Subject: Welding robot for our cell builders

We supply builders of laser welding cells, who bolt a robot to their own floor plate or carriage and sell the complete cell. They want one six-axis fiber laser welding robot that arrives with its welding head, filler wire and seam monitor fitted. We expect to sell 100 a year.

It must carry 50 kg at the flange, head included, at a reach of 2 m from waist axis to wrist centre. The waist turns 180° each way. The first three axes run at 150°/s and the last three at 250°/s. The tool's weight may load the fourth and fifth axes with 110 N m and the sixth with 55 N m. With everything fitted, the elbow still needs 150° of swing and the flange 200°. Positions must repeat within 0.1 mm.

The 3 kW laser comes through a 100 µm fiber of 80 mrad with a QBH plug. Where the fiber flexes, its bend radius must not fall below 200 mm; where it lies still, 100 mm. We need a spot of 0.25 to 0.4 mm that can weave across gaps, and a camera that looks along the beam, with a 15 inch VESA 75 monitor at the robot. Filler wire is 1.2 mm on S200 spools, carried on the arm.

The carriage bears 1,100 kg. Whatever stands on it must stay inside a circle 1.7 m across and take M20 screws. The tool face is ISO 9409-1-100-6-M8. Supply is 200 V three-phase, 3.5 kVA. Expect spatter and fume; the operator must be able to change the protective glass without disturbing the optics. ISO 10218-1 applies.

A foundry and machine shop will build it. At this volume it gets no dedicated press or die tooling, and its lathe takes work up to half a metre long.

---

**1. What 50 kg at 2 m does to the joints**

The worst case is the arm stretched out level. With estimated masses, elbow box and wire spool included, the shoulder holds 9.81 × (155 × 0.435 + 185 × 0.87 + 40 × 1.34 + 35 × 1.7 + 50 × 1.93) = 4.3 kN m. The elbow holds about 1.0 kN m. The waist carries no weight moment about its own axis, only inertia.

**2. A plain serial arm, hung on one side**

The shoulder axis lies 300 ahead of the waist. The lower arm is 870 long, and the wrist centre is √(245² + 835²) = 870 from the elbow. Together they reach 2,040 mm.

- A parallel linkage would take the elbow drive, about 50 kg, off the arm. But over the 150° of swing asked for, a parallelogram comes within 15° of a dead point at each end.
- A forked shoulder would be stiffer. Its second leg would have to pass outside the shoulder motor, which makes a fork more than 485 mm wide.

So the lower arm is overhung on the shoulder reducer's own bearing. It is a cast box, 200 × 117 at its waist with walls of 13 to 16 mm. Even the full 9,600 N m drive peak gives only about 9,600 / 390 cm³ = 25 MPa there, so stiffness sets the section.

**3. Motors and reducers, axis by axis**

| Axis | Ratio | Motor speed at full axis speed | Rated output | Holding load |
|---|---|---|---|---|
| J1 | 3 × 40 | 3,000 rpm | 3,300 N m | inertia only |
| J2 | 120 | 3,000 | 4,870 | 4,300 |
| J3 | 160 | 4,000 | 1,290 | 1,000 |
| J4 | 2.5 × 40 | 4,170 | 186 | 110 |
| J5 | 2 × 50 | 4,170 | 182 | 110 |
| J6 | 80 | 3,330 | 134 | 55 |

All six reducers are bought cycloidal units, whose main bearings also carry the links. J2's is rated at 4,900 N m, and J1's at 3,100, just under its motor. J2 has to hold the arm's weight, so its motor gives 47.7 N m, with the flange and top speed of J1's and 45 more length. J1's 38.2 N m would hold 3,900 there, 9% too little. A motor on the waist's axis would block its centre, so J1's stands beside it and drives a hollow reducer through spur gears. A guard tube of 55 mm bore then takes power, signals and air up the middle.

**4. Wrist motors behind the elbow**

Motors at the wrist would widen it and add weight at 1.7 m. All three therefore sit behind the elbow. J5 is driven by a 28 mm tube shaft, and J6 by a 14 mm shaft inside it, with 1 mm of gap all round. The inner shaft whirls at about π/2 × 3.5 mm × 5,120 m/s / (0.61 m)² = 76 Hz, or 4,500 rpm, and runs at 3,330. Loose splines let the whole wrist come off by six bolts.

**5. A full turn needs a stop that moves**

A fixed post as wide as the stop would end J1 at about 168°, because post and lug take up 12°. Instead a lug on the turret tips over a swinging stop, which then holds it at 183°. Tapped holes round the turret take dogs for a narrower range. At J2 a lug on the arm meets urethane sleeves on 44 mm steel pins. The drive's peak puts 9,600 / 0.236 = 41 kN on one.

**6. The fiber goes round the waist, not through it**

The connector window's middle is 114 above the floor and the guard tube begins at 185. A 200 mm bend cannot turn upward in 71 mm. So the process conduit lies in a round cable chain on its side, between a drum on the turret and a tray on legs. Its legs run at radii of 316 and 768, which leaves a bend of 226 on its centre line. The chain is 52 thick, so a fiber at its inner side still bends to 200; a bend of 200 would take it to 174. Over 183° of turn the bend rolls 183 × 316 / (316 + 768) = 53°.

A second chain crosses the shoulder, stopped at 200. From the elbow to the head, two free sleeved loops arch over the wrist. A clamp on a stay takes their pull before it reaches the fiber plug.

**7. The head: two folds, so that the camera sees the seam**

A straight head is simpler, but leaves no place on the beam's axis for a camera. With one mirror the fiber would enter sideways. Two mirrors shift the beam by 57 mm, keep the fiber upright and let the camera look through the second.

The collimating lens is f 100 and the focusing lens f 320, so the spot is 0.1 × 3.2 = 0.32 mm. The beam between them is 2 × 100 × 0.08 = 16 mm wide, in bores of 32 or more. A hollow-shaft motor turns a glass wedge to weave the spot. The protective glass sits in a drawer held by two screws, with a cross jet of air under it.

**8. Iron near the floor, aluminium beyond the elbow**

Base, turret, lower arm and elbow housing are ductile iron. Forearm, wrist body and tilting housing are A356, because iron would weigh 2.6 times as much where the lever is longest. The forearm's waist, 104 outside and 82 inside, sees about 6 MPa from the static load.

**Making, at 100 a year**

- Links: sand cast with cores, 1 to 2° of draft and 4 mm of stock on machined faces. Welded boxes would need jigs and stress relief for every arm.
- Sheet covers, plates and brackets: laser cut and bent, so no press tools.
- Gears: 16MnCr5, hobbed, case hardened, bores ground.
- The two long shafts, 560 and 622 mm, exceed the lathe. They are sawn, milled at the ends in V-blocks and hobbed.
- Head blocks: 6061 aluminium, milled or turned. Where two dowels locate a joint, one enters a slot, so hole spacing cannot jam it.
- Bought: motors with brakes and encoders, reducers, bearings, mitre gears, optics, wire drives, plastic split clamps.

**Assembly and service**

1. Join turret, waist reducer and base upside down, then turn them over by hoist rings.
2. Fit stop, connector plate, tray, chain clamps and waist motor.
3. Fit the shoulder drive and hang the lower arm.
4. Build elbow and forearm on the bench, mount them, and slide in the tube shaft.
5. Slide the wrist onto its spline; add the tilting housing, inner shaft and wrist motors.
6. Pull in the harness and grease the gear rooms.
7. Add head, boxes and monitor, plug in the leads, and zero each joint with a two-pin gauge; lay the conduit in and plug in the fiber last, in clean air.

The encoders' battery is changed through a hatch in the base.

**Check against the brief**

- Reach 2 m: met, 2,040 mm.
- 50 kg at full reach: met. J2 needs 4.3 kN m, and its motor is rated for 47.7 × 120 × 0.85 = 4,870 N m. The 13% to spare covers the tenth allowed for the estimated masses, without a balancer. Its amplifier is the size that the motor's maker asks for, which may be larger than J1's. Brakes are to hold during pauses; J2's must bear at least 4,300 / 120 = 36 N m, which the motor's maker has to confirm before release. Heating over a real cycle is to be tested.
- Waist 180°: met, stop at 183°.
- Speeds: met by the ratios, with the motors of J1 to J3 just at their top speed; acceleration to be tested.
- Wrist moments: met by motor torque, 182 N m or more against 110, and 134 against 55. At the beam's 211 mm from J6's axis, 55 N m allow a head of 26 kg; its weight and centre have to be worked out. Life of the small wrist gears is to be tested.
- Elbow 150° and flange 200° with everything fitted: 190° and 245° estimated, each moved alone; to be tested with the loops.
- Repeatability 0.1 mm: to be tested.
- Fiber radius: met in the waist's chain, 226 - 52 / 2 = 200 at its inner side. Missed at the shoulder and behind the elbow, where the 200 of the chain and the 110 of the resting conduit hold only on the centre line: a fiber at the inside bends to 200 - 40 / 2 = 180 and 110 - 40 / 2 = 90. The shoulder's chain must bend no tighter than 200 + 40 / 2 = 220, the free spans at the elbow and over the wrist, up to 58 thick, no tighter than 200 + 58 / 2 = 229, and the resting conduit no tighter than 100 + 40 / 2 = 120. The room for that at shoulder and elbow has to be worked out, and the free spans are to be tested.
- Spot, camera and monitor: met, 0.32 mm lies within 0.25 to 0.4.
- Weaving: the wedge is fitted, but its angle, which sets the width, has to be chosen for the buyer's gaps.
- QBH plug and 3 kW: a water-cooled QBH receiver is fitted; focus drift at full power is to be tested.
- Wire: met, S200 spool on the lower arm.
- Mass: met, about 911 kg plus an estimated 45 for the waist chain's drum and tray, so 956 of 1,100.
- Circle 1.7 m: met, 1.64 m, measured at the tray's tab for the chain's fixed end.
- M20 screws and tool face: met, eight 22 mm holes, and six M8 on a 100 mm circle.
- 200 V: met. The mean of 3.5 kVA is to be tested. Raising the stretched arm at 150°/s takes 4,300 × 2.62 / 0.85 = 13 kW at the motor for a moment; the buyer must say whether the supply bears such peaks, or the controller must limit them.
- Glass change: the drawer leaves the optics alone, but hoses that cross in front of it must be held aside. This stays open until they are led clear of its path.
- Spatter and fume: air jet and seals are fitted; glass life to be tested.
- ISO 10218-1: brakes on all axes and stops at J1 and J2. J3 has only seats for optional stops. Conformity is to be tested.
- Shop limits: met, without press or die tools; only the two long shafts pass the lathe's 500 mm, and they are not turned.

Other weak spots: the controller must keep the arm above the chain's tray, which limits J2 there. Several sheet and machined edges are square as cut, and still so in the model below, and must be broken by hand before coating, or before fitting where they stay bare.

The model below still has the tighter fiber bends at shoulder, elbow and wrist. They hold up its release: the first robot isn't built until they are changed.

design.py (build123d, millimetres) builds the pieces and their assembly, and ends with product, the parts list, where each made piece names the folder of its shop programs. Its other words: bodies: what moves as one, the first standing still; joins: how the copies of a body hold; joints: a tree, each at 0 in the pose drawn; stops: copies that meet at the end of a range; couples: gears, screws, belts and cables; followers: pushed along until they touch; cables: drawn only; order: each copy with the way it comes from, and how far; show: about six seconds of the product at work; stands: false if it is held, hung or bolted down; mounted: what a wall, door or bench holds; pushed: stays until it is moved on; yearly: how many are made in a year; spec: the ratings, loads, sizes and flows of such a product; drives: what moves each axis; tools: tool points with their payload. Part 1 of 6:

FILE: design.py
"""Six-axis fiber laser welding robot: a 50 kg arm of 2 m reach with its welding head, elbow box and monitor."""

import functools
import math
from bisect import bisect
from typing import NamedTuple

from build123d import *


# ---------------------------------------------------------------- axes and pose
OUT, UP = 300, 650  # shoulder axis: ahead of the waist, above the floor
ARM, RISE, FORE, HAND = 870, 245, 835, 190  # shoulder to elbow, elbow offset, to the wrist centre, to the tool flange
LEAN, DROOP, ROLL, BEND, SPIN = 6, 34, 47, 86, -28  # arm from upright, forearm from level, J4, J5, J6

FLOOR = Pos()
SHOULDER = Pos(-OUT, 0, UP) * Rot(0, -LEAN, 0)  # lower arm: z toward the elbow
ARM_TOP = SHOULDER * Pos(0, 0, ARM)
ELBOW = ARM_TOP * Rot(0, LEAN - DROOP, 0)  # elbow housing: the forearm points to -x
WRIST = ELBOW * Pos(-FORE, 0, RISE) * Rot(-ROLL, 0, 0)  # forearm: origin at the wrist centre, y along J5
TILT = WRIST * Rot(0, 90 - BEND, 0)  # tilting housing: the flange points to -z
HEAD = TILT * Pos(0, 0, -HAND) * Rot(0, 0, SPIN)  # tool flange face: the beam runs to -z
PLUS_X, MINUS_X = Rot(0, 90, 0), Rot(0, -90, 0)  # these turn a feature's z axis that way
PLUS_Y, MINUS_Y = Rot(-90, 0, 0), Rot(90, 0, 0)
PLUS_Z, MINUS_Z = Pos(), Rot(180, 0, 0)

# ---------------------------------------------------------------- shop standards
PITCH = {3: 0.5, 4: 0.7, 5: 0.8, 6: 1, 8: 1.25, 10: 1.5, 12: 1.75, 16: 2}
TAP_DRILL = {3: 2.5, 4: 3.3, 5: 4.2, 6: 5, 8: 6.8, 10: 8.5, 12: 10.2, 16: 14}
CLEARANCE = {3: 3.4, 4: 4.5, 5: 5.5, 6: 6.6, 8: 9, 10: 11, 12: 13.5, 16: 17.5}
COUNTERSINK = 2.24  # a countersunk head's diameter, in threads
COUNTERBORE = {3: 6.5, 4: 8, 5: 10, 6: 11, 8: 15, 10: 18, 12: 20, 16: 26}
CAP_HEAD = {3: (5.5, 2.5), 4: (7, 3), 5: (8.5, 4), 6: (10, 5), 8: (13, 6), 10: (16, 8), 12: (18, 10), 16: (24, 14)}
BUTTON_HEAD = {4: (7.6, 2.2, 2.5), 5: (9.5, 2.75, 3), 6: (10.5, 3.3, 4)}
LEAD = 0.5  # lead-in chamfer of seats and spigots
SLIP, WIDE_SLIP = 0.04, 0.1  # a spigot is this much under its seat; the second from 150 up
SHRINK = {50: 0.05, 65: 0.08, 90: 0.09}  # interference of a shrink fit, by its diameter; a gear goes on at 150 C, under its temper
TIGHT, HUB_PLAY = 0.04, 0.02  # a cold press fit; the play of a keyed hub that an end screw clamps
SNUG = 0.01  # light press of dowels and bearings; a bearing's seat is drawn nominal and its ring carries this
DOWEL, DECK_DOWEL, DOWEL_IN = (8, 20), (6, 24), 11  # diameter and length; depth of a dowel's hole
SLOT_PLAY = 1  # a dowel that only clocks lies in a slot as wide as its size, H8, and so much longer at each end
BREAK_OUT = 0.3  # a through slot is cut so far past its plate
ZERO_HOLE = (6, 8)  # a pair across each joint; a two-pin gauge enters them only at the joint's zero
STOCK = 4  # on the machined faces of castings
DRAFT = 2  # degrees
SLOPE = math.tan(math.radians(DRAFT))
BACKLASH = 0.06  # off the teeth of each spur gear and spline
KEEPER = (8, 6)  # how much wider than the bore, and how long, the bearing of a reducer's input is
RECESS = 4  # depth of the seat that centres a link on its reducer


class Motor(NamedTuple):
    """A flanged servo motor; its flange face is z = 0 and the shaft points to +z."""

    side: float
    flange: float
    pilot: float
    circle: float
    m: int
    shaft: float
    reach: float
    key: float
    body: float
    brake: float
    encoder: float


class Reducer(NamedTuple):
    """A cycloidal reducer; the case's flange seats on z = 0 and the carrier looks to +z."""

    d: float
    flange: float
    spigot: float
    depth: float
    carrier: float
    face: float
    centre: float
    dowel: tuple
    ratio: float


class Gear(NamedTuple):
    module: float
    teeth: int
    width: float

    @property
    def pitch_r(self):
        return self.module * self.teeth / 2

    @property
    def tip_r(self):
        return self.pitch_r + self.module


class Key(NamedTuple):
    """A parallel key, DIN 6885 A, sunk so deep in a shaft of diameter d."""

    d: float
    width: float
    height: float
    length: float
    depth: float

    @property
    def floor(self):
        return self.d / 2 - self.depth

    @property
    def top(self):
        return self.floor + self.height


class Holder(NamedTuple):
    """A split clamp of two like halves for a conduit of diameter d, which runs along x; it stands on z = 0."""

    d: float

    @property
    def middle(self):
        return self.d / 2 + 6

    @property
    def pitch(self):
        return self.d + 20


class Screws(NamedTuple):
    """A set of screws. Each place lies where the thread enters, with z toward the head, which bears at grip."""

    m: int
    length: float
    grip: float
    places: list
    kind: str = "ISO4762"

    @property
    def thread(self):
        return math.ceil(self.length - self.grip + 2 * PITCH[self.m])


class Slot(NamedTuple):
    """A slot for a dowel. Its place is the middle of its mouth, with x along it and z outward."""

    width: float
    depth: float
    place: Location


def ring(frame, d, count, start=0):
    """Places on a bolt circle."""
    return [frame * Rot(0, 0, start + 360 * k / count) * Pos(d / 2, 0, 0) for k in range(count)]


def spots(frame, way, *points):
    """Places at these points of a frame, all turned one way."""
    return [frame * Pos(*p) * way for p in points]


def radial(frame, r, z, *angles):
    """Places on a cylinder about the frame's z, looking outward."""
    return [frame * Rot(0, 0, a) * Pos(r, 0, z) * PLUS_X for a in angles]


def both(*values):
    return [sign * v for v in values for sign in (-1, 1)]


# ---------------------------------------------------------------- motors of standard flange sizes, and reducers sized like those of their torque
MAIN_MOTOR = Motor(180, 18, 114.3, 200, 12, 35, 79, 10, 205, 50, 45)
LIFT_MOTOR = MAIN_MOTOR._replace(body=250)  # J2's; its flange and shaft are the main motor's
ELBOW_MOTOR = Motor(130, 12, 110, 145, 8, 24, 58, 8, 115, 40, 55)
WRIST_MOTOR = Motor(80, 8, 70, 90, 6, 19, 40, 6, 85, 38, 30)
COLLAR = 4  # a motor's pilot and its shaft's shoulder stand this far out of the flange
END_THREAD = {MAIN_MOTOR: (12, 28), LIFT_MOTOR: (12, 28), ELBOW_MOTOR: (8, 19), WRIST_MOTOR: (6, 16)}  # in the shaft's end, DIN 332: size, depth
END_CAP = {MAIN_MOTOR: (44, 8), WRIST_MOTOR: (26, 4)}  # it clamps a pinion: diameter, thickness
WAIST_GEAR = Reducer(400, 35, 344, 65, 310, 47, 101, (130, 16), 40)
SHOULDER_GEAR = Reducer(396, 24, 300, 72, 270, 32, 57, (115, 12), 120)
ELBOW_GEAR = Reducer(318, 20, 250, 70, 220, 28, 42, (90, 10), 160)
ROLL_GEAR = Reducer(230, 22, 180, 50, 150, 28, 61, (58, 8), 40)
BEND_GEAR = Reducer(186, 12, 140, 30, 104, 11.5, 36, (45, 6), 50)
FLANGE_GEAR = Reducer(150, 24, 104, 14, 96, 30, 20, (40, 6), 80)

# ---------------------------------------------------------------- base and waist
FOOT_L, FOOT_W, FOOT_T = 700, 540, 45
BASE_TOP, BASE_DECK, BASE_WALL = 214, 178, 28
PEDESTAL_R = (240, 200)  # at the foot, at the top
TAIL_X, TAIL_W, TAIL_H = 356, 370, 190  # the box that ends in the connector plate
WINDOW_W, WINDOW_H, WINDOW_Z = 310, 100, 114
HATCH = Pos(302, -20, TAIL_H - 3) * Rot(0, 0, 90)  # over the encoders' battery; x across the base
HATCH_W, HATCH_H, HATCH_T, HATCH_RIM = 124, 94, 3, 12
ANCHORS = [(x, y) for x in both(235, 305) for y in both(225)]  # M20 in 22 holes
ANCHOR_D, FLOOR_DOWEL_D, FLOOR_DOWELS = 22, 16, [(-305, 0), (0, -250)]
HOIST_M, HOISTS = 16, spots(FLOOR, PLUS_Z, *((x, y, FOOT_T) for x in both(150) for y in both(238)))  # four hoist rings lift the folded robot
DRAIN, DRAIN_M, DRAIN_R, DRAIN_D = Pos(0, -188, 193) * MINUS_Y, 18, 47, 9  # a gallery from under the waist reducer; its riser's place and size
WAIST_RING = 120  # bore of the O-ring between the waist's carrier and the base
ROCKER = Pos(-239, 0, 115) * MINUS_X  # pivot of the swinging stop, which lets J1 go 183 degrees each way; x is up
ROCKER_W, ROCKER_T, ROCKER_L, ROCKER_SWING, ROCKER_BORE = 56, 20, 185, 25, 28
ROCKER_PIN_D, ROCKER_PIN_IN, CHEEK_TOP, CHEEK_W = 25, 31, 200, 210  # it leans on one of two cast cheeks
GUARD_D, GUARD_BORE, GUARD_FROM, GUARD_TO = 65, 55, 185, 410
WAIST_Z = BASE_TOP - RECESS + WAIST_GEAR.face
WAIST_SEAT = Pos(0, 0, WAIST_Z) * MINUS_Z
CENTRE_GEAR, WAIST_PINION = Gear(3, 66, 25), Gear(3, 22, 29)
CENTRE_GEAR_Z, CENTRE_GEAR_BORE = 346, 90
WAIST_MOTOR_Z = 425
WAIST_MOTOR = Pos(CENTRE_GEAR.pitch_r + WAIST_PINION.pitch_r, 0, WAIST_MOTOR_Z) * MINUS_Z

# ---------------------------------------------------------------- the conduit's way round the waist
# It runs in a round cable chain that lies on its side: one leg on the turret's drum, the other along the tray's wall. The bend rolls between them,
# 53 degrees each way while J1 turns 183 to its stop; the outer leg keeps 11 degrees and more, and the inner leg 10 to 270.
LOOP_D = 52  # of the chain, and of the inner loop to the head
LOOP_HOLDER, OUTER_HOLDER, GUIDE_HOLDER = Holder(LOOP_D), Holder(58), Holder(40)
HOLDER_W, HOLDER_SQUEEZE, HOLDER_SINK = 48, 1, 11  # length along the conduit; how far the bore is under it; depth of the counterbores
CHAIN_R, CHAIN_BEND, CHAIN_Z = 316, 226, 311  # radius of the inner leg and of the bend; height of the floors that it slides on
CHAIN_OUT_R = CHAIN_R + 2 * CHAIN_BEND
CHAIN_START, CHAIN_TURN, CHAIN_END = -15, -80, 60  # angles about the waist of its fixed end, its bend and its end on the drum
CHAIN_HOLDERS = [Rot(0, 0, a) * Pos(r, 0, CHAIN_Z) * Rot(0, 0, 90) for r, a in ((CHAIN_OUT_R, CHAIN_START), (CHAIN_R, CHAIN_END))]
WAY_T, WAY_WALL_T, WAY_WALL_H = 5, 3, 40  # floors and brackets; rolled walls
LEDGE_R, TRAY_R, TRAY_SPAN = (265, 366), (370, 804), (-170, -10)
DRUM_WALL = (CHAIN_R - LOOP_D / 2 - WAY_WALL_T, -215, 268)  # inner radius, where it begins, angle
TRAY_WALL = (CHAIN_OUT_R + LOOP_D / 2 + 2, -160, 140)
DRUM_BRACKET_W, DRUM_BRACKET_R, DRUM_BRACKET_Z = 40, (146, 240, 284), 399  # radii of its ends and of its web; its seat on the turret
DRUM_BRACKETS = [Rot(0, 0, a) for a in (48, -48, -115)]
LEG_D, LEG_FOOT_D = 20, 50
BASE_LEGS = spots(FLOOR, PLUS_Z, *((x, -252, FOOT_T) for x in both(330)))
FLOOR_LEGS = [Rot(0, 0, a) * Pos(742, 0, FOOT_T) for a in (-22, -90, -158)]
LEG_L = CHAIN_Z - WAY_T - FOOT_T

# ---------------------------------------------------------------- turret and shoulder
CUP_R, CUP_TOP, CUP_CEILING = 208, 405, 381
WAIST_LUG = (280, 48, (WAIST_Z + 2, WAIST_Z + 38))  # it meets the swinging stop, whichever way that leans: reach, width, span
LUG_ROOM = 4  # round the lug, in the notch by which the drum's ledge goes on over it
RIM_HOLES = radial(FLOOR, CUP_R, WAIST_Z + 19, *both(45, 90, 135))  # for hoist rings, and for dogs that narrow J1's range
PAD_END = WAIST_MOTOR.position.X + 96  # of the waist motor's pad
HARNESS_CLAMP, HARNESS_D, HARNESS_TAB = Pos(50, 135, CUP_TOP - 4), 42, 3  # keeps the trunks below the lower arm's sweep
LAND = 28  # machined length of the large reducer seats
SHOULDER_Y, SHOULDER_MOTOR_Y = 146, 30
DRUM_FLANGE_R, DRUM_FLANGE_T, DRUM_R, DRUM_FACE_R = 205, 30, 168, 135
SHOULDER_AXIS = Pos(-OUT, 0, UP) * PLUS_Y
SHOULDER_SEAT = SHOULDER_AXIS * Pos(0, 0, SHOULDER_Y)
SHOULDER_MOTOR = SHOULDER_AXIS * Pos(0, 0, SHOULDER_MOTOR_Y) * Rot(0, 0, 90)
NECK = [  # z, x from, x to, y from, y to
    (300, -205, -60, -95, 110), (370, -280, -60, -105, 132), (440, -350, -62, -75, 138), (520, -372, -78, -24, 138),
    (600, -330, -108, -12, 136), (700, -280, -200, -12, 100)]
NECK_WALL, NECK_WINDOW, NECK_WINDOW_D = 16, (-170, 448), 60
STOP_R, STOP_ANGLES, EAR_R, EAR_T = 236, (-152, 107), 40, 56  # buffers just past both ends of J2, on ears of the drum
BUFFER_D, BUFFER_BORE, BUFFER_H, BUFFER_PIN_D, BUFFER_SEAT = 70, 43, 26, 44, (40, 48)  # urethane sleeves on steel pins, which bear 150 kN
BUFFERS = [SHOULDER_SEAT * Rot(0, 0, a) * Pos(0, -STOP_R, 0) for a in STOP_ANGLES]

# ---------------------------------------------------------------- lower arm
ARM_ROWS = [  # along the arm, half width, near face, far face
    (60, 168, 182, 262), (130, 148, 182, 318), (200, 131, 184, 342), (300, 113, 200, 345), (420, 103, 222, 345),
    (560, 100, 226, 343), (680, 102, 224, 335), (760, 112, 214, 292), (830, 126, 208, 258)]
ARM_PARTING, ARM_WALL, ARM_EDGE = 246, 16, 18
ARM_HOLES, ARM_HOLE_D = (310, 562), 72
FOOT_HUB_R, FOOT_HUB_Y, FOOT_POCKET_R, FOOT_FLOOR = 200, SHOULDER_Y + SHOULDER_GEAR.face - RECESS, 156, 215
ELBOW_Y, ELBOW_MOTOR_Y = 170, 45
TOP_HUB_R, TOP_HUB_Y, TOP_POCKET_R, TOP_FLOOR = 152, ELBOW_Y + ELBOW_GEAR.face - RECESS, 108, 224
HUB_BACK, CABLE_WAY_D, CABLE_WAY_Y, TOP_WAY_Y = 266, 56, 262, 256
TOP_WAY_FLOOR, TOP_WAY_Z = 234, 690  # the flat floor of the upper cable way, and where it begins
STOP_LUG = (56, 44, SHOULDER_Y + 4)  # cast on the arm, it meets the buffers: width, height, the y of its end
DOG_PAD_Y, DOG_PAD_Z, NAME_PAD_Z = 212, 692, 436  # the first takes the dog for the elbow's optional range stops
DOG_HOLES = spots(SHOULDER, MINUS_Y, *((x, DOG_PAD_Y, DOG_PAD_Z) for x in both(14)))  # blanked while no dog is fitted
ARM_CLAMP = radial(ARM_TOP * PLUS_Y, TOP_HUB_R, ARM_PARTING, -105)[0] * Rot(0, 0, 90)  # takes the trunks over the top hub's rim
LOOP_PLANE, LOOP_AT, LOOP_R = 186, (270, 330), 125  # their service loop lies between the elbow's castings and the arm: its y, middle and radius
GUARD_Y, GUARD_PADS = 356, (300, 560)  # pads that carry the cable guard
GUARD_T, GUARD_SPAN, GUARD_BACK, GUARD_LIP = 5, (250, 612), 138, 95
GUIDES = [SHOULDER * Pos(0, GUARD_Y + GUARD_T, z) * PLUS_Y * Rot(0, 0, 90) for z in (465, 515)]  # they hold the shoulder's chain and the conduit
SPOOL = SHOULDER * Pos(70, GUARD_Y + GUARD_T, 430) * PLUS_Y
SPOOL_D, SPOOL_W, SPOOL_GAP, SPINDLE_D = 200, 55, 90, 50  # spool S200 of EN ISO 544, bore 50.5
COLLAR_D, COLLAR_W, COLLAR_M = 80, 18, 10  # DIN 705 A 50
FELT_D, FELT_T, FELT_GAP = 62, 3, 2  # the spool's brake: diameter, and thickness free and squeezed

# ---------------------------------------------------------------- elbow
ELBOW_R, ELBOW_STEP_R, ELBOW_FACE_R, ELBOW_BOSS_R = 158, 146, 128, 92
ELBOW_SEAT = ELBOW * Pos(0, ELBOW_Y, 0) * PLUS_Y
ELBOW_MOTOR_AT = ELBOW * Pos(0, ELBOW_MOTOR_Y, 0) * PLUS_Y
ELBOW_LUGS, ELBOW_LUG_R = (-38, 38), 192  # seats of the optional range stops, under the drum
DRUM_HOLES = radial(PLUS_Y, ELBOW_R, 135, 190, 170, 150, 130)  # M8, for the user's clamps
ELBOW_POCKETS = {  # floor's y: outline; they lighten the web between drum and barrel
    76: [(-128, 104, 8), (-128, 158, 10), (-66, 158, 6), (-100, 132, 30)], 122: [(-130, 150, 6), (-130, 202, 10), (-16, 202, 10), (-16, 166, 8), (-70, 160), (-90, 150)]}
ROLL_X, BARREL_R, GEAR_ROOM_R, GEAR_ROOM_DEPTH = -165, 130, 116, 40  # the room is bored to past the J5 pinion, whose tips clear it by 2
ROLL_AXIS = ELBOW * Pos(0, 0, RISE) * PLUS_X  # z is the elbow's x
ROLL_SEAT = ELBOW * Pos(ROLL_X, 0, RISE) * MINUS_X
ROLL_WHEEL, ROLL_PINION = Gear(2, 60, 14), Gear(2, 24, 16)
BEND_WHEEL, BEND_PINION = Gear(2, 56, 14), Gear(2, 28, 16)
ROLL_WHEEL_X, ROLL_WHEEL_BORE, ROLL_HUB_L, BEND_WHEEL_X = -52, 50, 8, -28
MOTOR_SPREAD = ROLL_WHEEL.pitch_r + ROLL_PINION.pitch_r
PLATE_T, STOOL_T, COUPLING_ROOM_D = 20, 44, 40
ROLL_MOTOR, BEND_MOTOR = spots(ELBOW, MINUS_X, *((PLATE_T, y, RISE) for y in both(MOTOR_SPREAD)))
FLANGE_MOTOR = ELBOW * Pos(PLATE_T + STOOL_T, 0, RISE) * MINUS_X
BOX_PAD_Y, TOP_PAD_Z = -135, RISE + 136
ELBOW_CLAMP = ELBOW * Pos(-15, -22, TOP_PAD_Z)  # the trunks' service loop ends in it
HARNESS_CLAMPS = [HARNESS_CLAMP, ARM_CLAMP, ELBOW_CLAMP]

# ---------------------------------------------------------------- forearm and wrist, from the wrist centre
JOINT_X, JOINT_SPIGOT = 256, 100
ROOT_X = FORE + ROLL_X - ROLL_GEAR.face + RECESS
FOREARM_LINE = [(76, JOINT_X + 20, 12), (67, 292, 20), (64, 322, 40), (52, 356, 60), (54, 540, 120), (66, 590, 60), (88, 624, 8)]  # radius, x, blend
FOREARM_WALL = 11
STRIP_Y, STRIP_SPAN, STRIP_W, STRIP_FLANK, STRIP_T = -79, (294, 566), 26, 22, 1.5
ROLL_CARRIER = WRIST * Pos(FORE + ROLL_X, 0, 0) * MINUS_X
NOSE_R, NECK_H, NECK_SIDES, WRIST_BARREL_R = 52, 37, (-38, 40), 74
BEVEL_ROOM_D, BEND_FACE_Y, BEND_Y = 76, 44, 78
TRUNNION_D, TRUNNION_Y, CHEEK_Y = 40, -60, -42
SLEEVE_D, SLEEVE_X, SLEEVE_FLANGE_D, SLEEVE_FLANGE_T = 60, (52, 215), 88, 8
SLEEVE_LAND, SLEEVE_BORE, SLEEVE_SEAT, BEARING_SHOULDER_D = 70, 42, 47, 20
SLEEVE_NOSE_D = 55  # ahead of its land the sleeve clears the cored bore by 3.5 a side
SLEEVE_END, SLEEVE_BEARING_X = SLEEVE_X[1] + SLEEVE_FLANGE_T, SLEEVE_X[1] - 7
SHIELD_Y, SHIELD_SPAN, SHIELD_W, SHIELD_DEPTH = -78, (80, 166), 58, 30
# J5 and J6 are driven by two long shafts whose loose splines slide into stubs, so the wrist comes off by its six bolts
TUBE_D, TUBE_BORE, JOURNAL_D, INNER_D, SHAFT_D = 28, 16, 25, 14, 12
END_GAP = 0.5  # a shaft ends so far short of its hub's face, or of its socket's floor
TUBE_SPLINE, SHAFT_SPLINE, SPLINE_NECK, SPLINE_RELIEF = Gear(0.8, 30, 20), Gear(0.8, 15, 18), 8, 4
NECK_BLEND, JOURNAL_STEP = 3.5, 0.4  # the long shafts' ends are milled with a ball, and the journal is ground from a land
SOCKET_BORE = {TUBE_SPLINE: 22.9, SHAFT_SPLINE: 10.8}
TUBE_KEY, HUB_KEY = Key(JOURNAL_D, 6, 4, 12, 2.5), Key(SHAFT_D, 4, 4, 12, 2.5)
FLANGE_MOTOR_X, TAIL_BEARING_X = FORE + PLATE_T + STOOL_T, FORE + ROLL_WHEEL_X + ROLL_WHEEL.width + ROLL_HUB_L - 7
TUBE_X, SHAFT_X = (261, FORE + BEND_WHEEL_X + BEND_WHEEL.width), (236 + END_GAP, FLANGE_MOTOR_X - WRIST_MOTOR.reach - END_GAP)
OUTER_STUB_X, OUTER_STUB_D, OUTER_SOCKET_D = (35, 280), 38, 32
INNER_STUB_END, INNER_SOCKET_D, STUB_BEARING_X = 256, 18, 228
SLEEVE_BEARING_D, STUB_BEARING_D, STUB_SEAT_D = 35, 15, 21  # bores of the bearings 6807 and 6702; outside of the 6702
COUPLING_END, COUPLING_D, COUPLING_SCREW_Z = 66, 32, 22  # from the J6 motor's flange
LARGE_MITRE, SMALL_MITRE, WRIST_SPUR = Gear(2, 28, 9), Gear(2, 20, 8), Gear(2, 21, 12)
LARGE_BACK, SMALL_BACK, SMALL_FACE = 52, 30, 16  # mounting distances of the mitre gears; where the small one's washer lies
LARGE_HUB, SMALL_HUB = 34, 19
IDLER_Z, COUNTER_Z, SPUR_Y = -2 * WRIST_SPUR.pitch_r, -4 * WRIST_SPUR.pitch_r, -62
CROSS_BEARINGS = (SMALL_BACK, 52)  # where each begins, from the wrist's middle plane
SPUR_FACE = WRIST_SPUR.width - SPUR_Y
MITRE_KEY_Z, SPUR_KEY_Z = SMALL_FACE + 1 + HUB_KEY.length / 2, SPUR_FACE - 1 - HUB_KEY.length / 2  # the middles of the keys
STUB_KEY_Z, WHEEL_KEY_Z = (OUTER_STUB_X[0] + LARGE_BACK) / 2, TUBE_X[1] - 2 - TUBE_KEY.length / 2
IDLER_SEAT, IDLER_BEARING_Z, WASHER_T = 5, 3 - SPUR_Y, 1.2
BEND_SEAT, BEND_CARRIER = TILT * Pos(0, BEND_Y, 0) * PLUS_Y, WRIST * Pos(0, BEND_Y, 0) * PLUS_Y
RING_R, COVER_H = 95, 16
BRIDGE = [(12, -56), (34, -72), (45, -86), (52, -131)]  # half width, z
BRIDGE_BORE, BRIDGE_CORE, FLANGE_Z, FLANGE_SEAT_R, FLANGE_SEAT_TOP = 46, 40, 43 - HAND, 76, 66 - HAND
FLANGE_SEAT = TILT * Pos(0, 0, FLANGE_Z) * MINUS_Z
FLANGE_CARRIER = HEAD * Pos(0, 0, HAND + FLANGE_Z) * MINUS_Z * Rot(0, 0, 15)
CASE_W, CASE_SPAN, CASE_R, LID_Y, LID_WALL, LID_EDGE = 90, (-124, 58), 14, -100, 10, 8
CARRIER_Z = HAND + FLANGE_Z - FLANGE_GEAR.face  # from the tool flange's face to the J6 carrier
TOOL_D, TOOL_T, TOOL_CIRCLE, TOOL_RECESS, TOOL_DOWEL = 125, 15, 100, (63, 6), 8  # ISO 9409-1-100-6-M8

# ---------------------------------------------------------------- welding head, from the tool flange
DISC_D, DISC_T = 150, 36
NECK_X, NECK_W, NECK_TOE, NECK_HEEL = (-17, 38), 70, 24, -80
BEAM_X, FIBER_X = -211, -268
BLOCK_L, BLOCK_W, BLOCK_Z, BEAM_BORE = 100, 112, (-200, 18), 44
ADAPTER_X, ADAPTER_W, ADAPTER_Z, ADAPTER_END, ADAPTER_WALL = (BEAM_X + BLOCK_L / 2, NECK_X[0]), 144, (-165, -97), 14, 8
VALVE_AIR, VALVE_LEAD, WEAVE_LEAD_Z, WEAVE_SLOT = (-128, -56), (-98, -28), -22, 20  # ways for a hose and two leads
WEAVE_D, WEAVE_H, LENS_D, LENS_H = 72, 50, 52, 30
DRAWER_W, DRAWER_T, DRAWER_IN, GLASS_D, GLASS_T, GLASS_BED = 64, 10, 34, 55, 3, 1.2
GLASS_RING = (48, 59, 2.5)  # bore, diameter, thickness
GLASS_Z = DRAWER_T - GLASS_RING[2] - GLASS_T
DECK_X, DECK_W, DECK_T, SPINE_T = (-330, -163), 180, 8, 10
DECK_TOP, HEAD_TOP, SPINE_X = BLOCK_Z[1] + DECK_T, 326, DECK_X[1] - SPINE_T / 2
MIRROR_D, MIRROR_Z, MIRROR_BACK, MIRROR_BLOCK_W, MIRROR_TOP = 40, 66, 28, 100, 106
HOOD_X, HOOD_STEP, HEAD_SHEET, HEAD_SEAM = -304, (198, 224), 1.5, 1
MIRROR_PIN, MIRROR_PIN_D, TILT_SCREWS = (14, 25), 4, [(-13, 0), (0, 13)]  # on a mirror's flange: its dowel, and the two screws that centre the beam
PULL, PULL_W, PULL_H = HEAD * Pos(-266, -DECK_W / 2 - HEAD_SHEET, 66) * MINUS_Y, 64, 26  # a flush pull in the cover's side, and its cut-out
PULL_RIM, PULL_SCREW_X = 1.5, PULL_W / 2 + 6
# The beam leaves a 100 um fiber at 80 mrad: it is 16 wide behind the f 100 lens, and the f 320 lens brings it to a spot of 0.32
COLLIMATOR_F, FOCUS_F = 100, 320
COLLIMATOR_D, COLLIMATOR_FOOT, COLLIMATOR_LENS, COLLIMATOR_PILOT = 52, (78, 24), (44, 20), (50, 3)
FIBER_PLUG_L, PLUG_THREAD, PLUG_IN, CAMERA_THREAD, LID_T = 200, 36, 16, 24, 2  # the fiber ends at the plug's foot
COLLIMATOR_L = HEAD_TOP - MIRROR_TOP - 1
COLLIMATOR_LENS_Z = COLLIMATOR_L - PLUG_IN - COLLIMATOR_F - COLLIMATOR_LENS[1] / 2
SPACER_BORE = 38
PLUG_NIPPLES, PLUG_NIPPLE_R = (170, 145), 28  # the fiber plug's water goes in and out here
TRUNK_D, CLAMP_BORE, CLAMP_H, CLAMP_Z = 78, 76, 24, 586  # both loops end in one sleeve, which a split clamp squeezes above the fiber plug
CLAMP_SIDE, CLAMP_SCREW_Y = [(0, 56), (20, 56, 3), (48, 24, 3)], 47  # a quarter of the clamp's outline
STAY_T, STAY_FOOT, STAY_TOP = 20, 210, (FIBER_X + 50, FIBER_X + 86)  # a stay from the spine carries that clamp
KNIFE_T, TONGUE_X, TONGUE_W = 22, -360, 44
JET_W, JET_DEPTH, VENT_W, SLIT, SLIT_SAW, SLIT_IN = 48, 14, 40, 0.5, 40, 8  # the cross jet's channel, its side vent, and the slit that a saw cuts
KNIFE_Z = BLOCK_Z[0] - KNIFE_T
SLIT_AT = Pos(BEAM_X, (SLIT_SAW - JET_W) / 2 - SLIT_IN, KNIFE_Z + KNIFE_T / 2)  # the saw's middle
HOLDER = HEAD * Pos(BEAM_X, 0, KNIFE_Z) * MINUS_Z
HOLDER_L, GAS_RING_D, GAS_RING_H, GAS_RING_BORE = 82, 100, 32, 50
GAS_GROOVE, GAS_SEAL_D, GAS_SEAL_DEPTH = (46, 6), 55.2, 1.6  # groove: diameter, width; seats of two O-rings 50 x 2
NOZZLE_L, NOZZLE_THREAD, FINE = 178, 30, 1.5  # from the holder to the tip; M30 x 1.5
CERAMIC_L, CERAMIC_THREAD, CERAMIC_BORE = 13, 36, 26  # the ring that insulates the nozzle; M36 x 1.5
NOZZLE_BORE, HOLDER_BORE, THROAT = 21, 28, (56, 62)  # each is twice as wide as the beam there; the throat has the nozzle's bore
HOLDER_SPIGOT, HOLDER_VENT = (60, 4), (32, 24)  # diameter and height; width and depth of two slots that cross under the knife
FOCUS_Z = KNIFE_Z - HOLDER_L - NOZZLE_L - 11
WIRE_X, WIRE_TIP_L = -310, 32
WIRE_TIP = HEAD * Pos(WIRE_X, 0, KNIFE_Z) * MINUS_Z
# The wire guide swings down under the wire tip and aims at the focus. As drawn it is parked, half a turn away, on the head's far side
WIRE_GUIDE_D, WIRE_GUIDE_BORE, WIRE_GUIDE_BEND, WIRE_ANGLE, STICK_OUT = 6, 2, 120, 60, 18  # the angle is from the beam
WIRE_GUIDE_TOP, WIRE_GUIDE_SEAT, WIRE_FUNNEL = KNIFE_Z - WIRE_TIP_L - 2, (6.2, 24), 4.5
LEVER_T, LEVER_NOSE, LEVER_FLANK, LEVER_SWING, LEVER_PIN = 12, 9, 30, 180, (4, 16, 10)  # the stop pin: diameter, length, depth
EAR_X, EAR_Y, PIVOT_Y, PIVOT_Z = WIRE_X + LEVER_T / 2, 64, 52, KNIFE_Z + KNIFE_T / 2
PIVOT_D, PIVOT_L, PIVOT_M, PIVOT_THREAD, PIVOT_SINK = 8, 16, 6, 11, 6  # ISO 7379; its shoulder stops 2 short of the floor, so its head clamps the lever
PIVOT = HEAD * Pos(EAR_X, PIVOT_Y, PIVOT_Z) * MINUS_X
LEVER_STOP = PIVOT * Pos(0, -(LEVER_NOSE + LEVER_PIN[0] / 2) / math.cos(math.radians(LEVER_FLANK)), 0)
PARKED = PIVOT * Rot(0, 0, LEVER_SWING) * PIVOT.inverse() * HEAD
# Cooling water, 1.5 l/min, runs through the fiber plug and then through a cross drilling in each of these; 100 W warm it by 1 K
WATER_WAYS = {  # the drilling's middle, and how far its two ports lie from there along y
    "Collimator": (HEAD * Pos(FIBER_X - 28, 0, MIRROR_TOP + COLLIMATOR_FOOT[1] / 2), 18), "Mirror block": (HEAD * Pos(FIBER_X - 3, 0, DECK_TOP + 12), 30),
    "Focus block": (HEAD * Pos(BEAM_X - 34, 0, -90), 36), "Nozzle holder": (HEAD * Pos(BEAM_X + 21, 0, KNIFE_Z - 37), 18)}
WATER_PORTS = {name: [at * MINUS_Y * Pos(0, 0, half), at * PLUS_Y * Pos(0, 0, half)] for name, (at, half) in WATER_WAYS.items()}
PORT_M, PORT_THREAD, PORT_SPOT, FITTING_L = 8, 10, 18, 20

# ---------------------------------------------------------------- boxes and covers
BOX_X, BOX_Z, BOX_POST_L, BOX_BEVEL, BOX_T, BOX_PLATE_T = (-163, 200), (196, 404), 100, 50, 1.5, 6
BOX_PLATE_Y = BOX_PAD_Y - BOX_PLATE_T
BOX_Y = BOX_PLATE_Y - BOX_POST_L - BOX_T
BOX_POSTS = [(x, z) for x in (-145, 51) for z in (212, 302)]
BOX_CUBES = spots(ELBOW, PLUS_Z, *((BOX_X[0] + BOX_T, BOX_PLATE_Y, z) for z in (196, 286)))  # the lid's front end is screwed to them
POD_W, POD_H, POD_DEPTH, POD_TILT, POD_HOLE = 92, 88, 112, 38, (86, -27)
PODS = [ELBOW * Pos(x, BOX_PAD_Y, z) * Rot(0, POD_TILT, 0) for x, z in ((188, 548), (372, 494))]  # middle of each top edge
LOOP_HOLDERS = [ELBOW * Pos(-190, BOX_PLATE_Y, 395) * MINUS_Y, ELBOW * Pos(100, BOX_PAD_Y, 415) * Rot(0, 43, 0) * PLUS_Y]  # inner, outer
GROMMET_D, SLIT_W = 24, 14
GROMMETS = [ELBOW * Pos(BOX_X[1], -160, 215) * PLUS_X, ELBOW * Pos(BOX_X[0], BOX_PLATE_Y - 32, 395) * MINUS_X,  # J3 leads, inner loop
            HEAD * Pos(BEAM_X - 6, 0, HEAD_TOP + HEAD_SHEET)]
TERMINALS = ((-100, 30), (BOX_PLATE_Y - 40, BOX_PLATE_Y), (320, 365))
BRACKET_X, BRACKET_Y, BRACKET_H, BRACKET_T = -135, (-110, 130), 85, 3
BUSH, BUSH_D = ELBOW * Pos(BRACKET_X, 90, TOP_PAD_Z + 52) * MINUS_X, 52  # the conduit's grommet
HOOD_W, HOOD_Y, HOOD_Z, HOOD_KNEE, HOOD_T = 228, (-345, 24), (385, 756), 462, 2  # cover of the shoulder motor
ROD_D, ROD_M, ROD_IN = 16, 12, 18
RODS = spots(FLOOR, MINUS_Y, *((-OUT + x, SHOULDER_MOTOR_Y, UP + z) for x, z in ((-101, 0), (101, 0), (-56, -104))))
MONITOR = Pos(-OUT - 2, -205, 898) * PLUS_X  # middle of its back, with VESA 75 holes
MONITOR_W, MONITOR_H, MONITOR_T, SCREEN = 346, 274, 28, (296, 228)
STAND_W, STAND_T = 110, 5
BOARD_W, BOARD_H, BOARD_T, BOARD_GAP, PLATE_SHEET = 90, 60, 1.6, 20, 5
PLATE = Pos(TAIL_X, 0, WINDOW_Z) * Rot(0, 90, 0) * Rot(0, 0, 90)  # x across the base, y up, z outward
SOCKETS = [(x, 0) for x in (-132, -60, 60, 132)]  # power of J1, of J2, of J3 to J6; signals
SOCKET_LEVER_W, PLATE_W, PLATE_H = 57, WINDOW_W + 46, WINDOW_H + 36  # neighbours stay 15 apart over their levers, which open up and down
SOCKET_HOLES = [(x, y) for x in both(16) for y in both(51.5)]  # housing size 16 B
AIR_INLET, USER_SOCKET = (0, -32), (0, 32)
SOCKET_BACK, BULKHEAD_BACK = PLATE_SHEET - 24, PLATE_SHEET - 18  # how far they reach in behind the plate
EARTHS = [Pos(TAIL_X - 36, 90, TAIL_H - 2), PLATE * Rot(0, 180, 0) * Rot(0, 0, -55), ELBOW * Pos(-40, BOX_PLATE_Y, 290) * MINUS_Y,  # base, connector plate, box plate
          Pos(22, 66, CUP_TOP - 1) * Rot(0, 0, 90), SHOULDER * Pos(0, FOOT_FLOOR - 2, -50) * PLUS_Y * Rot(0, 0, -90),  # turret, lower arm
          ELBOW * Pos(30, ELBOW_MOTOR_Y, 80) * MINUS_Y]  # elbow housing
LID_STUD = ELBOW * Pos(90, BOX_PLATE_Y - 22, BOX_Z[1] + BOX_BEVEL) * MINUS_Z  # the box lid's earth
LUG_T = 3  # ring terminal between its toothed and its spring washer
BOARD_AT = HATCH * Pos(0, 0, -BOARD_GAP) * MINUS_Z
BOARD_HOLES = [(x, y) for x in both(BOARD_W / 2 - 5) for y in both(BOARD_H / 2 - 5)]
CELL_AT = (-20, 14)  # the plus pin of the cell's holder
BOARD_PLUGS = [(-22, -21), (4, -21)]  # first pins of the plugs to the controller and to the encoders
CELL_PEGS = [(CELL_AT[0] + x, CELL_AT[1]) for x in (10.4, 27.4)]
SLEEVE_AT = WRIST * Pos(SLEEVE_X[0], 0, 0) * PLUS_X
BEND_COVER_AT = BEND_SEAT * Pos(0, 0, BEND_GEAR.flange)
DRAWER_AT, COLLIMATOR_AT, CLAMP_AT = HEAD * Pos(BEAM_X, 0, BLOCK_Z[0]), HEAD * Pos(FIBER_X, 0, MIRROR_TOP), HEAD * Pos(FIBER_X, 0, CLAMP_Z - CLAMP_H)

# ---------------------------------------------------------------- dowels, each at its joint's face and looking out of the piece that it is pressed into
WRIST_DOWELS = ring(WRIST * Pos(JOINT_X, 0, 0) * MINUS_X, 124, 1, 30)
DISC_DOWELS = spots(HEAD, PLUS_Z, *((6, y, -DISC_T) for y in both(27)))
NECK_DOWELS = spots(HEAD, MINUS_X, *((ADAPTER_X[1], y, -131) for y in both(26)))
BLOCK_DOWELS = spots(HEAD, MINUS_X, *((ADAPTER_X[0], y, -132) for y in both(44)))
DECK_DOWELS = spots(HEAD, PLUS_Z, *((BEAM_X, y, BLOCK_Z[1]) for y in both(43)))
# Of each pair, the first locates the mate in a round hole, and the second clocks it in a slot that points at the first.
ALONG_PAIR = Rot(0, 0, 90)
DISC_SLOT, ADAPTER_SLOT, BLOCK_SLOT = (Slot(DOWEL[0], DOWEL_IN, pair[1] * MINUS_Z * ALONG_PAIR) for pair in (DISC_DOWELS, NECK_DOWELS, BLOCK_DOWELS))
DECK_SLOT = Slot(DECK_DOWEL[0], DECK_T + BREAK_OUT, DECK_DOWELS[1] * Pos(0, 0, DECK_T) * ALONG_PAIR)
MIRROR_BLOCK_SLOT = Slot(DECK_DOWEL[0], DECK_T + 1, DECK_SLOT.place * MINUS_Z)
# On both faces of the tool flange a spigot centres, and the dowel's slot is radial.
FLANGE_SLOT = Slot(FLANGE_GEAR.dowel[1], CARRIER_Z + BREAK_OUT, FLANGE_CARRIER * Pos(FLANGE_GEAR.dowel[0], 0, FLANGE_GEAR.face + CARRIER_Z))
TOOL_SLOT = Slot(TOOL_DOWEL, 10, HEAD * Rot(0, 0, 90) * Pos(TOOL_CIRCLE / 2, 0, 0))

# ---------------------------------------------------------------- the holes for the zero gauge, in each link's own frame
ZEROS = {
    "Base": radial(Pos(), 204, 194, 112.5),
    "Turret": radial(Pos(), CUP_R, WAIST_Z + 19, 112.5) + radial(SHOULDER_AXIS, DRUM_FLANGE_R, SHOULDER_Y - 14, 180),
    "Lower arm": radial(PLUS_Y, FOOT_HUB_R - 1, 200, 180) + radial(Pos(0, 0, ARM) * PLUS_Y, TOP_HUB_R - 1, 208, 0),
    "Elbow housing": radial(PLUS_Y, ELBOW_R, ELBOW_Y - 14, 0) + radial(Pos(0, 0, RISE) * PLUS_X, BARREL_R - 11, ROLL_X + 6, 180),
    "Forearm": radial(PLUS_X, FOREARM_LINE[-1][0], ROOT_X - 10, 180),
    "Wrist body": radial(PLUS_Y, NOSE_R, 16, -90),
    "Tilt housing": radial(PLUS_Y, RING_R, BEND_Y - 12, 180) + radial(Pos(), FLANGE_SEAT_R, FLANGE_Z + 8, 135),
    "Tool flange": radial(Pos(), TOOL_D / 2, TOOL_T / 2 - 1, 135),
}


# ---------------------------------------------------------------- screws: cap screws are 12.9, and all go in with medium thread locker
def case_bolts(gear, seat, m, length, circle, count):
    """Through a reducer's flange, with sunk heads."""
    return Screws(m, length, gear.flange - m - 1, ring(seat, circle, count, 180 / count))


def carrier_bolts(gear, seat, m, length, grip, count):
    """Through a link into the face of a reducer's carrier; they share their circle with its dowel."""
    return Screws(m, length, grip, ring(seat * Pos(0, 0, gear.face), 2 * gear.dowel[0], count, 180 / count))


def motor_bolts(motor, length, *seats, under=0):
    places = [p for seat in seats for p in ring(seat * Pos(0, 0, under) * MINUS_Z, motor.circle, 4, 45)]
    return Screws(motor.m, length, motor.flange + under, places)


def pinion_screw(motor, length, place, end):
    """Through the end cap into the motor's shaft."""
    return Screws(END_THREAD[motor][0], length, end - motor.reach + END_CAP[motor][1], [place * Pos(0, 0, motor.reach)])


def button(m, length, grip, places):
    return Screws(m, length, grip, places, "ISO7380")


def head_sides(*points):
    """A place on each side of the head, at each (x, z)."""
    return [HEAD * Pos(x, side * DECK_W / 2, z) * way for x, z in points for side, way in ((-1, MINUS_Y), (1, PLUS_Y))]


def holder_screws(holder, length, places):
    """Through both halves of a split clamp, which they draw shut, into the plate under it."""
    return Screws(6, length, 2 * holder.middle - HOLDER_SINK, [place * Pos(0, y, 0) for place in places for y in both(holder.pitch / 2)])


SHOULDER_CARRIER = SHOULDER * Pos(0, SHOULDER_Y, 0) * PLUS_Y
ELBOW_CARRIER = ARM_TOP * Pos(0, ELBOW_Y, 0) * PLUS_Y
CASE_SCREWS = [(x, z) for x in both(35) for z in (-88, -112)]
PINION_ENDS = {  # how far each pinion reaches from its motor's flange
    "waist": WAIST_MOTOR_Z - CENTRE_GEAR_Z + 2, "roll": PLATE_T - ROLL_WHEEL_X + 1, "bend": PLATE_T - BEND_WHEEL_X + 1}
SCREWS = {
    "Waist case bolt": case_bolts(WAIST_GEAR, WAIST_SEAT, 12, 40, 376, 16),
    "Waist carrier bolt": carrier_bolts(WAIST_GEAR, WAIST_SEAT, 16, 55, 30, 12),
    "Waist motor bolt": motor_bolts(MAIN_MOTOR, 35, WAIST_MOTOR),

    "Waist pinion screw": pinion_screw(MAIN_MOTOR, 30, WAIST_MOTOR, PINION_ENDS["waist"]),
    "Shoulder case bolt": case_bolts(SHOULDER_GEAR, SHOULDER_SEAT, 12, 35, 370, 16),
    "Shoulder carrier bolt": carrier_bolts(SHOULDER_GEAR, SHOULDER_CARRIER, 16, 60, 35, 12),
    "Shoulder motor bolt": motor_bolts(MAIN_MOTOR, 35, SHOULDER_MOTOR),
    "Drum bracket screw": Screws(6, 12, WAY_T, [at * Pos(DRUM_BRACKET_R[0] + r, 0, DRUM_BRACKET_Z) for at in DRUM_BRACKETS for r in (10, 28)]),
    "Ledge screw": Screws(5, 10, WAY_T, [at * Pos(LEDGE_R[0] + 10, y, CHAIN_Z) for at in DRUM_BRACKETS for y in both(10)]),
    "Tray screw": Screws(5, 16, WAY_T, [leg * Pos(0, 0, LEG_L) for leg in BASE_LEGS + FLOOR_LEGS], "ISO10642"),
    "Harness clamp bolt": Screws(8, 12, HARNESS_TAB, HARNESS_CLAMPS),
    "Elbow case bolt": case_bolts(ELBOW_GEAR, ELBOW_SEAT, 10, 25, 288, 12),
    "Elbow carrier bolt": carrier_bolts(ELBOW_GEAR, ELBOW_CARRIER, 12, 45, 24, 12),
    "Elbow motor bolt": motor_bolts(ELBOW_MOTOR, 25, ELBOW_MOTOR_AT),
    "Roll case bolt": case_bolts(ROLL_GEAR, ROLL_SEAT, 8, 25, 208, 12),
    "Roll carrier bolt": Screws(8, 80, 66, ring(ROLL_CARRIER * Pos(0, 0, ROLL_GEAR.face) * MINUS_Z, 2 * ROLL_GEAR.dowel[0], 8, 22.5)),
    "Motor plate screw": Screws(6, 30, PLATE_T, [p for p in ring(ROLL_AXIS, 246, 12) if abs((ELBOW.inverse() * p).position.Z - RISE) > 70]),
    "Wrist motor bolt": motor_bolts(WRIST_MOTOR, 20, ROLL_MOTOR, BEND_MOTOR),
    "Stool bolt": motor_bolts(WRIST_MOTOR, 65, FLANGE_MOTOR, under=STOOL_T),
    "Roll pinion screw": pinion_screw(WRIST_MOTOR, 45, ROLL_MOTOR, PINION_ENDS["roll"]),
    "Bend pinion screw": pinion_screw(WRIST_MOTOR, 20, BEND_MOTOR, PINION_ENDS["bend"]),
    "Wrist bolt": Screws(8, 100, 88, ring(WRIST * Pos(JOINT_X, 0, 0) * MINUS_X, 124, 6)),
    "Sleeve screw": Screws(5, 16, SLEEVE_FLANGE_T, ring(WRIST * Pos(SLEEVE_X[1], 0, 0) * PLUS_X, 75, 4, 45)),
    "Bend carrier bolt": Screws(6, 50, 38, ring(WRIST * Pos(0, BEND_FACE_Y, 0) * PLUS_Y, 2 * BEND_GEAR.dowel[0], 6, 30)),
    "Bend case bolt": Screws(6, 30, BEND_GEAR.flange + 7, ring(BEND_SEAT, 166, 8, 22.5)),
    "Flange case bolt": case_bolts(FLANGE_GEAR, FLANGE_SEAT, 6, 30, 132, 8),  # 13 deep in aluminium, and tightened to 10 N m only
    "Flange carrier bolt": carrier_bolts(FLANGE_GEAR, FLANGE_CARRIER, 6, 16, 6, 6),
    "Gear case bolt": Screws(5, 60, 50, spots(TILT, MINUS_Y, *((x, CHEEK_Y, z) for x, z in CASE_SCREWS))),
    "Gear lid screw": Screws(5, 40, 32, spots(TILT, MINUS_Y, *((x, TRUNNION_Y, z) for x in both(35) for z in (-24, 46)))),
    "Idler screw": Screws(5, 25, IDLER_BEARING_Z + 6 + WASHER_T + TRUNNION_Y + IDLER_SEAT, spots(TILT, MINUS_Y, (0, TRUNNION_Y + IDLER_SEAT, IDLER_Z))),
    "Strip screw": button(5, 10, STRIP_T, spots(WRIST, MINUS_Y, (STRIP_SPAN[0] + 25, STRIP_Y, 0), (STRIP_SPAN[1] - 25, STRIP_Y, 0))),
    "Shield screw": button(5, 10, STRIP_T, spots(WRIST, MINUS_Y, (112, SHIELD_Y, 0), (134, SHIELD_Y, 0))),
    # head
    "Tool bolt": Screws(8, 35, DISC_T - 12, ring(HEAD * MINUS_Z, TOOL_CIRCLE, 6)),
    "Neck bolt": Screws(8, 45, 29, spots(HEAD, PLUS_Z, *((x, y, -DISC_T) for x in (-4, 16) for y in both(14)))),
    "Adapter bolt": Screws(8, 30, ADAPTER_END, spots(HEAD, MINUS_X, *((ADAPTER_X[1], y, z) for y in both(20) for z in (-118, -144)))),
    "Block bolt": Screws(6, 70, 59, spots(HEAD, MINUS_X, *((ADAPTER_X[0], y, z) for y in both(44) for z in (-114, -150)))),
    "Adapter lid screw": button(4, 10, LID_T, spots(HEAD, MINUS_Z, *((x, y, ADAPTER_Z[0]) for x in (ADAPTER_X[0] + 7, ADAPTER_X[1] - 7) for y in (7, 62)))),
    "Valve screw": Screws(4, 16, ADAPTER_WALL, spots(HEAD, PLUS_Z, *((x, -48, ADAPTER_Z[1] - ADAPTER_WALL) for x in (-120, -75)))),
    "Lamp screw": Screws(4, 40, 34, spots(HEAD, PLUS_Y, *((x, ADAPTER_W / 2, -135) for x in (-105, -65)))),
    "Mirror block bolt": Screws(6, 60, 48, spots(HEAD, PLUS_Z, *((x, y, BLOCK_Z[1]) for x in (BEAM_X - 24, BEAM_X + 19) for y in both(42)))),
    "Collimator screw": Screws(5, 35, COLLIMATOR_FOOT[1], spots(COLLIMATOR_AT, PLUS_Z, *((x, y, 0) for x in both(12) for y in both(30)))),
    "Spine screw": Screws(5, 20, DECK_T, spots(HEAD, MINUS_Z, *((SPINE_X, y, DECK_TOP) for y in both(66, 80)))),
    "Sensor screw": Screws(5, 16, DECK_T, spots(HEAD, PLUS_Z, *((DECK_X[0] + 17, y, BLOCK_Z[1]) for y in (0, 42)))),
    "Knife bolt": Screws(6, 25, 15, spots(HEAD, MINUS_Z, *((BEAM_X + x, y, BLOCK_Z[0]) for x in both(42) for y in both(38)))),
    "Holder screw": Screws(5, 20, 12, ring(HOLDER, 82, 4, 45)),
    "Drawer screw": Screws(4, 12, 6, spots(HEAD, MINUS_Y, *((BEAM_X + x, -BLOCK_W / 2, BLOCK_Z[0] + DRAWER_T / 2) for x in both(40)))),
    "Wire head screw": Screws(5, 25, 16, spots(HEAD, MINUS_Z, *((TONGUE_X + 17, y, BLOCK_Z[0]) for y in both(12)))),
    "Hood screw": button(4, 10, HEAD_SHEET, spots(HEAD, PLUS_Z, *((SPINE_X, y, HEAD_TOP) for y in both(60))) + head_sides((SPINE_X, 300))),
    "Head cover screw": button(4, 10, HEAD_SHEET, head_sides(*((x, DECK_TOP - DECK_T / 2) for x in (DECK_X[0] + 20, BEAM_X - 24)), (SPINE_X, 70), (SPINE_X, 200))),
    "Pull screw": Screws(4, 8, HEAD_SHEET + PULL_RIM, [PULL * Pos(PULL_SCREW_X, 0, -HEAD_SHEET)]),
    "Stay bolt": Screws(8, 30, STAY_T, spots(HEAD, PLUS_X, *((DECK_X[1], 0, z) for z in (STAY_FOOT + 12, HEAD_TOP - 14)))),
    "Clamp screw": Screws(6, 35, CLAMP_H, spots(HEAD, PLUS_Z, *((x, 0, CLAMP_Z - CLAMP_H) for x in (STAY_TOP[0] + 9, STAY_TOP[1] - 9)))),
    "Clamp cap screw": Screws(6, 25, 13, spots(CLAMP_AT, MINUS_X, *((0, y, CLAMP_H / 2) for y in both(CLAMP_SCREW_Y)))),
    # boxes and covers
    "Box plate bolt": Screws(8, 16, BOX_PLATE_T, spots(ELBOW, MINUS_Y, *((x, BOX_PAD_Y, RISE + z) for x in (-118, -98) for z in both(22)))),
    "Box post screw": button(6, 16, BOX_PLATE_T, spots(ELBOW, PLUS_Y, *((x, BOX_PLATE_Y, z) for x, z in BOX_POSTS))),
    "Box lid screw": button(6, 10, BOX_T, spots(ELBOW, MINUS_Y, *((x, BOX_Y + BOX_T, z) for x, z in BOX_POSTS))),
    "Cube screw": button(4, 12, BOX_PLATE_T, [cube * Pos(6, 0, 0) * PLUS_Y for cube in BOX_CUBES]),
    "Box end screw": button(4, 8, BOX_T, [cube * Pos(0, -14, 0) * MINUS_X for cube in BOX_CUBES]),
    "Pod unit screw": button(5, 16, BOX_PLATE_T, [p for pod in PODS for p in spots(pod, MINUS_Y, *((x, 0, -36) for x in both(20)))]),
    "Pod screw": button(5, 10, BOX_T, [p for pod in PODS for p in spots(pod, PLUS_Y, *((x, POD_DEPTH - BOX_T, -36) for x in both(20)))]),
    "Loop holder screw": holder_screws(LOOP_HOLDER, 60, LOOP_HOLDERS[:1] + CHAIN_HOLDERS),
    "Outer holder screw": holder_screws(OUTER_HOLDER, 65, LOOP_HOLDERS[1:]),
    "Guide screw": holder_screws(GUIDE_HOLDER, 50, GUIDES),
    "Terminal screw": button(5, 16, BOX_PLATE_T, spots(ELBOW, PLUS_Y, *((x, BOX_PLATE_Y, 342) for x in (-85, 15)))),
    "Bracket bolt": Screws(8, 16, BRACKET_T, spots(ELBOW, PLUS_Z, *((-112, y, TOP_PAD_Z) for y in both(22)))),
    "Guard bolt": Screws(8, 16, GUARD_T, spots(SHOULDER, PLUS_Y, *((x, GUARD_Y, z) for x in both(25) for z in GUARD_PADS))),
    "Spindle screw": Screws(8, 20, GUARD_T, [SPOOL * MINUS_Z]),
    "Rod screw": button(6, 12, HOOD_T, [rod * Pos(0, 0, SHOULDER_MOTOR_Y - HOOD_Y[0] - HOOD_T) for rod in RODS]),
    "Shoulder cover screw": button(5, 8, HOOD_T, spots(FLOOR, PLUS_Z, *((-OUT + x, HOOD_Y[0] + 16, HOOD_Z[1] - HOOD_T) for x in both(85)))
                                   + spots(FLOOR, MINUS_X, *((-OUT - HOOD_W / 2 + HOOD_T, HOOD_Y[0] + 16, z) for z in (500, 700)))
                                   + spots(FLOOR, PLUS_X, (-OUT + HOOD_W / 2 - HOOD_T, HOOD_Y[0] + 16, 700))),
    "Stand screw": button(5, 12, STAND_T + HOOD_T, spots(FLOOR, PLUS_Z, *((x - OUT, MONITOR.position.Y + y, HOOD_Z[1] - HOOD_T) for x in (26, 70) for y in both(40)))),
    "Monitor screw": button(4, 12, STAND_T, spots(MONITOR, PLUS_Z, *((x, y, 0) for x in both(37.5) for y in both(37.5)))),
    "Connector plate screw": button(6, 12, PLATE_SHEET, spots(PLATE, PLUS_Z, *((x, y, 0) for x in (0, *both(PLATE_W / 2 - 10)) for y in both(PLATE_H / 2 - 10)))),
    "Socket screw": Screws(4, 8, 4, spots(PLATE, PLUS_Z, *((x + u, y + v, PLATE_SHEET) for x, y in SOCKETS for u, v in SOCKET_HOLES))),
    "Earth screw": Screws(5, 8, LUG_T, EARTHS),
    "Hatch screw": button(5, 12, HATCH_T, spots(HATCH, PLUS_Z, *((x, y, 0) for x in both(HATCH_W / 2 - 6) for y in both(HATCH_H / 2 - 6)))),
    "Board post screw": Screws(3, 10, HATCH_T, spots(HATCH, PLUS_Z, *((x, y, 0) for x, y in BOARD_HOLES))),
    "Board screw": Screws(3, 8, BOARD_T, spots(HATCH, MINUS_Z, *((x, y, -BOARD_GAP) for x, y in BOARD_HOLES))),
}
MIRRORS = [HEAD * Pos(FIBER_X - MIRROR_BACK, 0, MIRROR_Z) * MINUS_X, HEAD * Pos(BEAM_X + MIRROR_BACK, 0, MIRROR_Z) * PLUS_X]
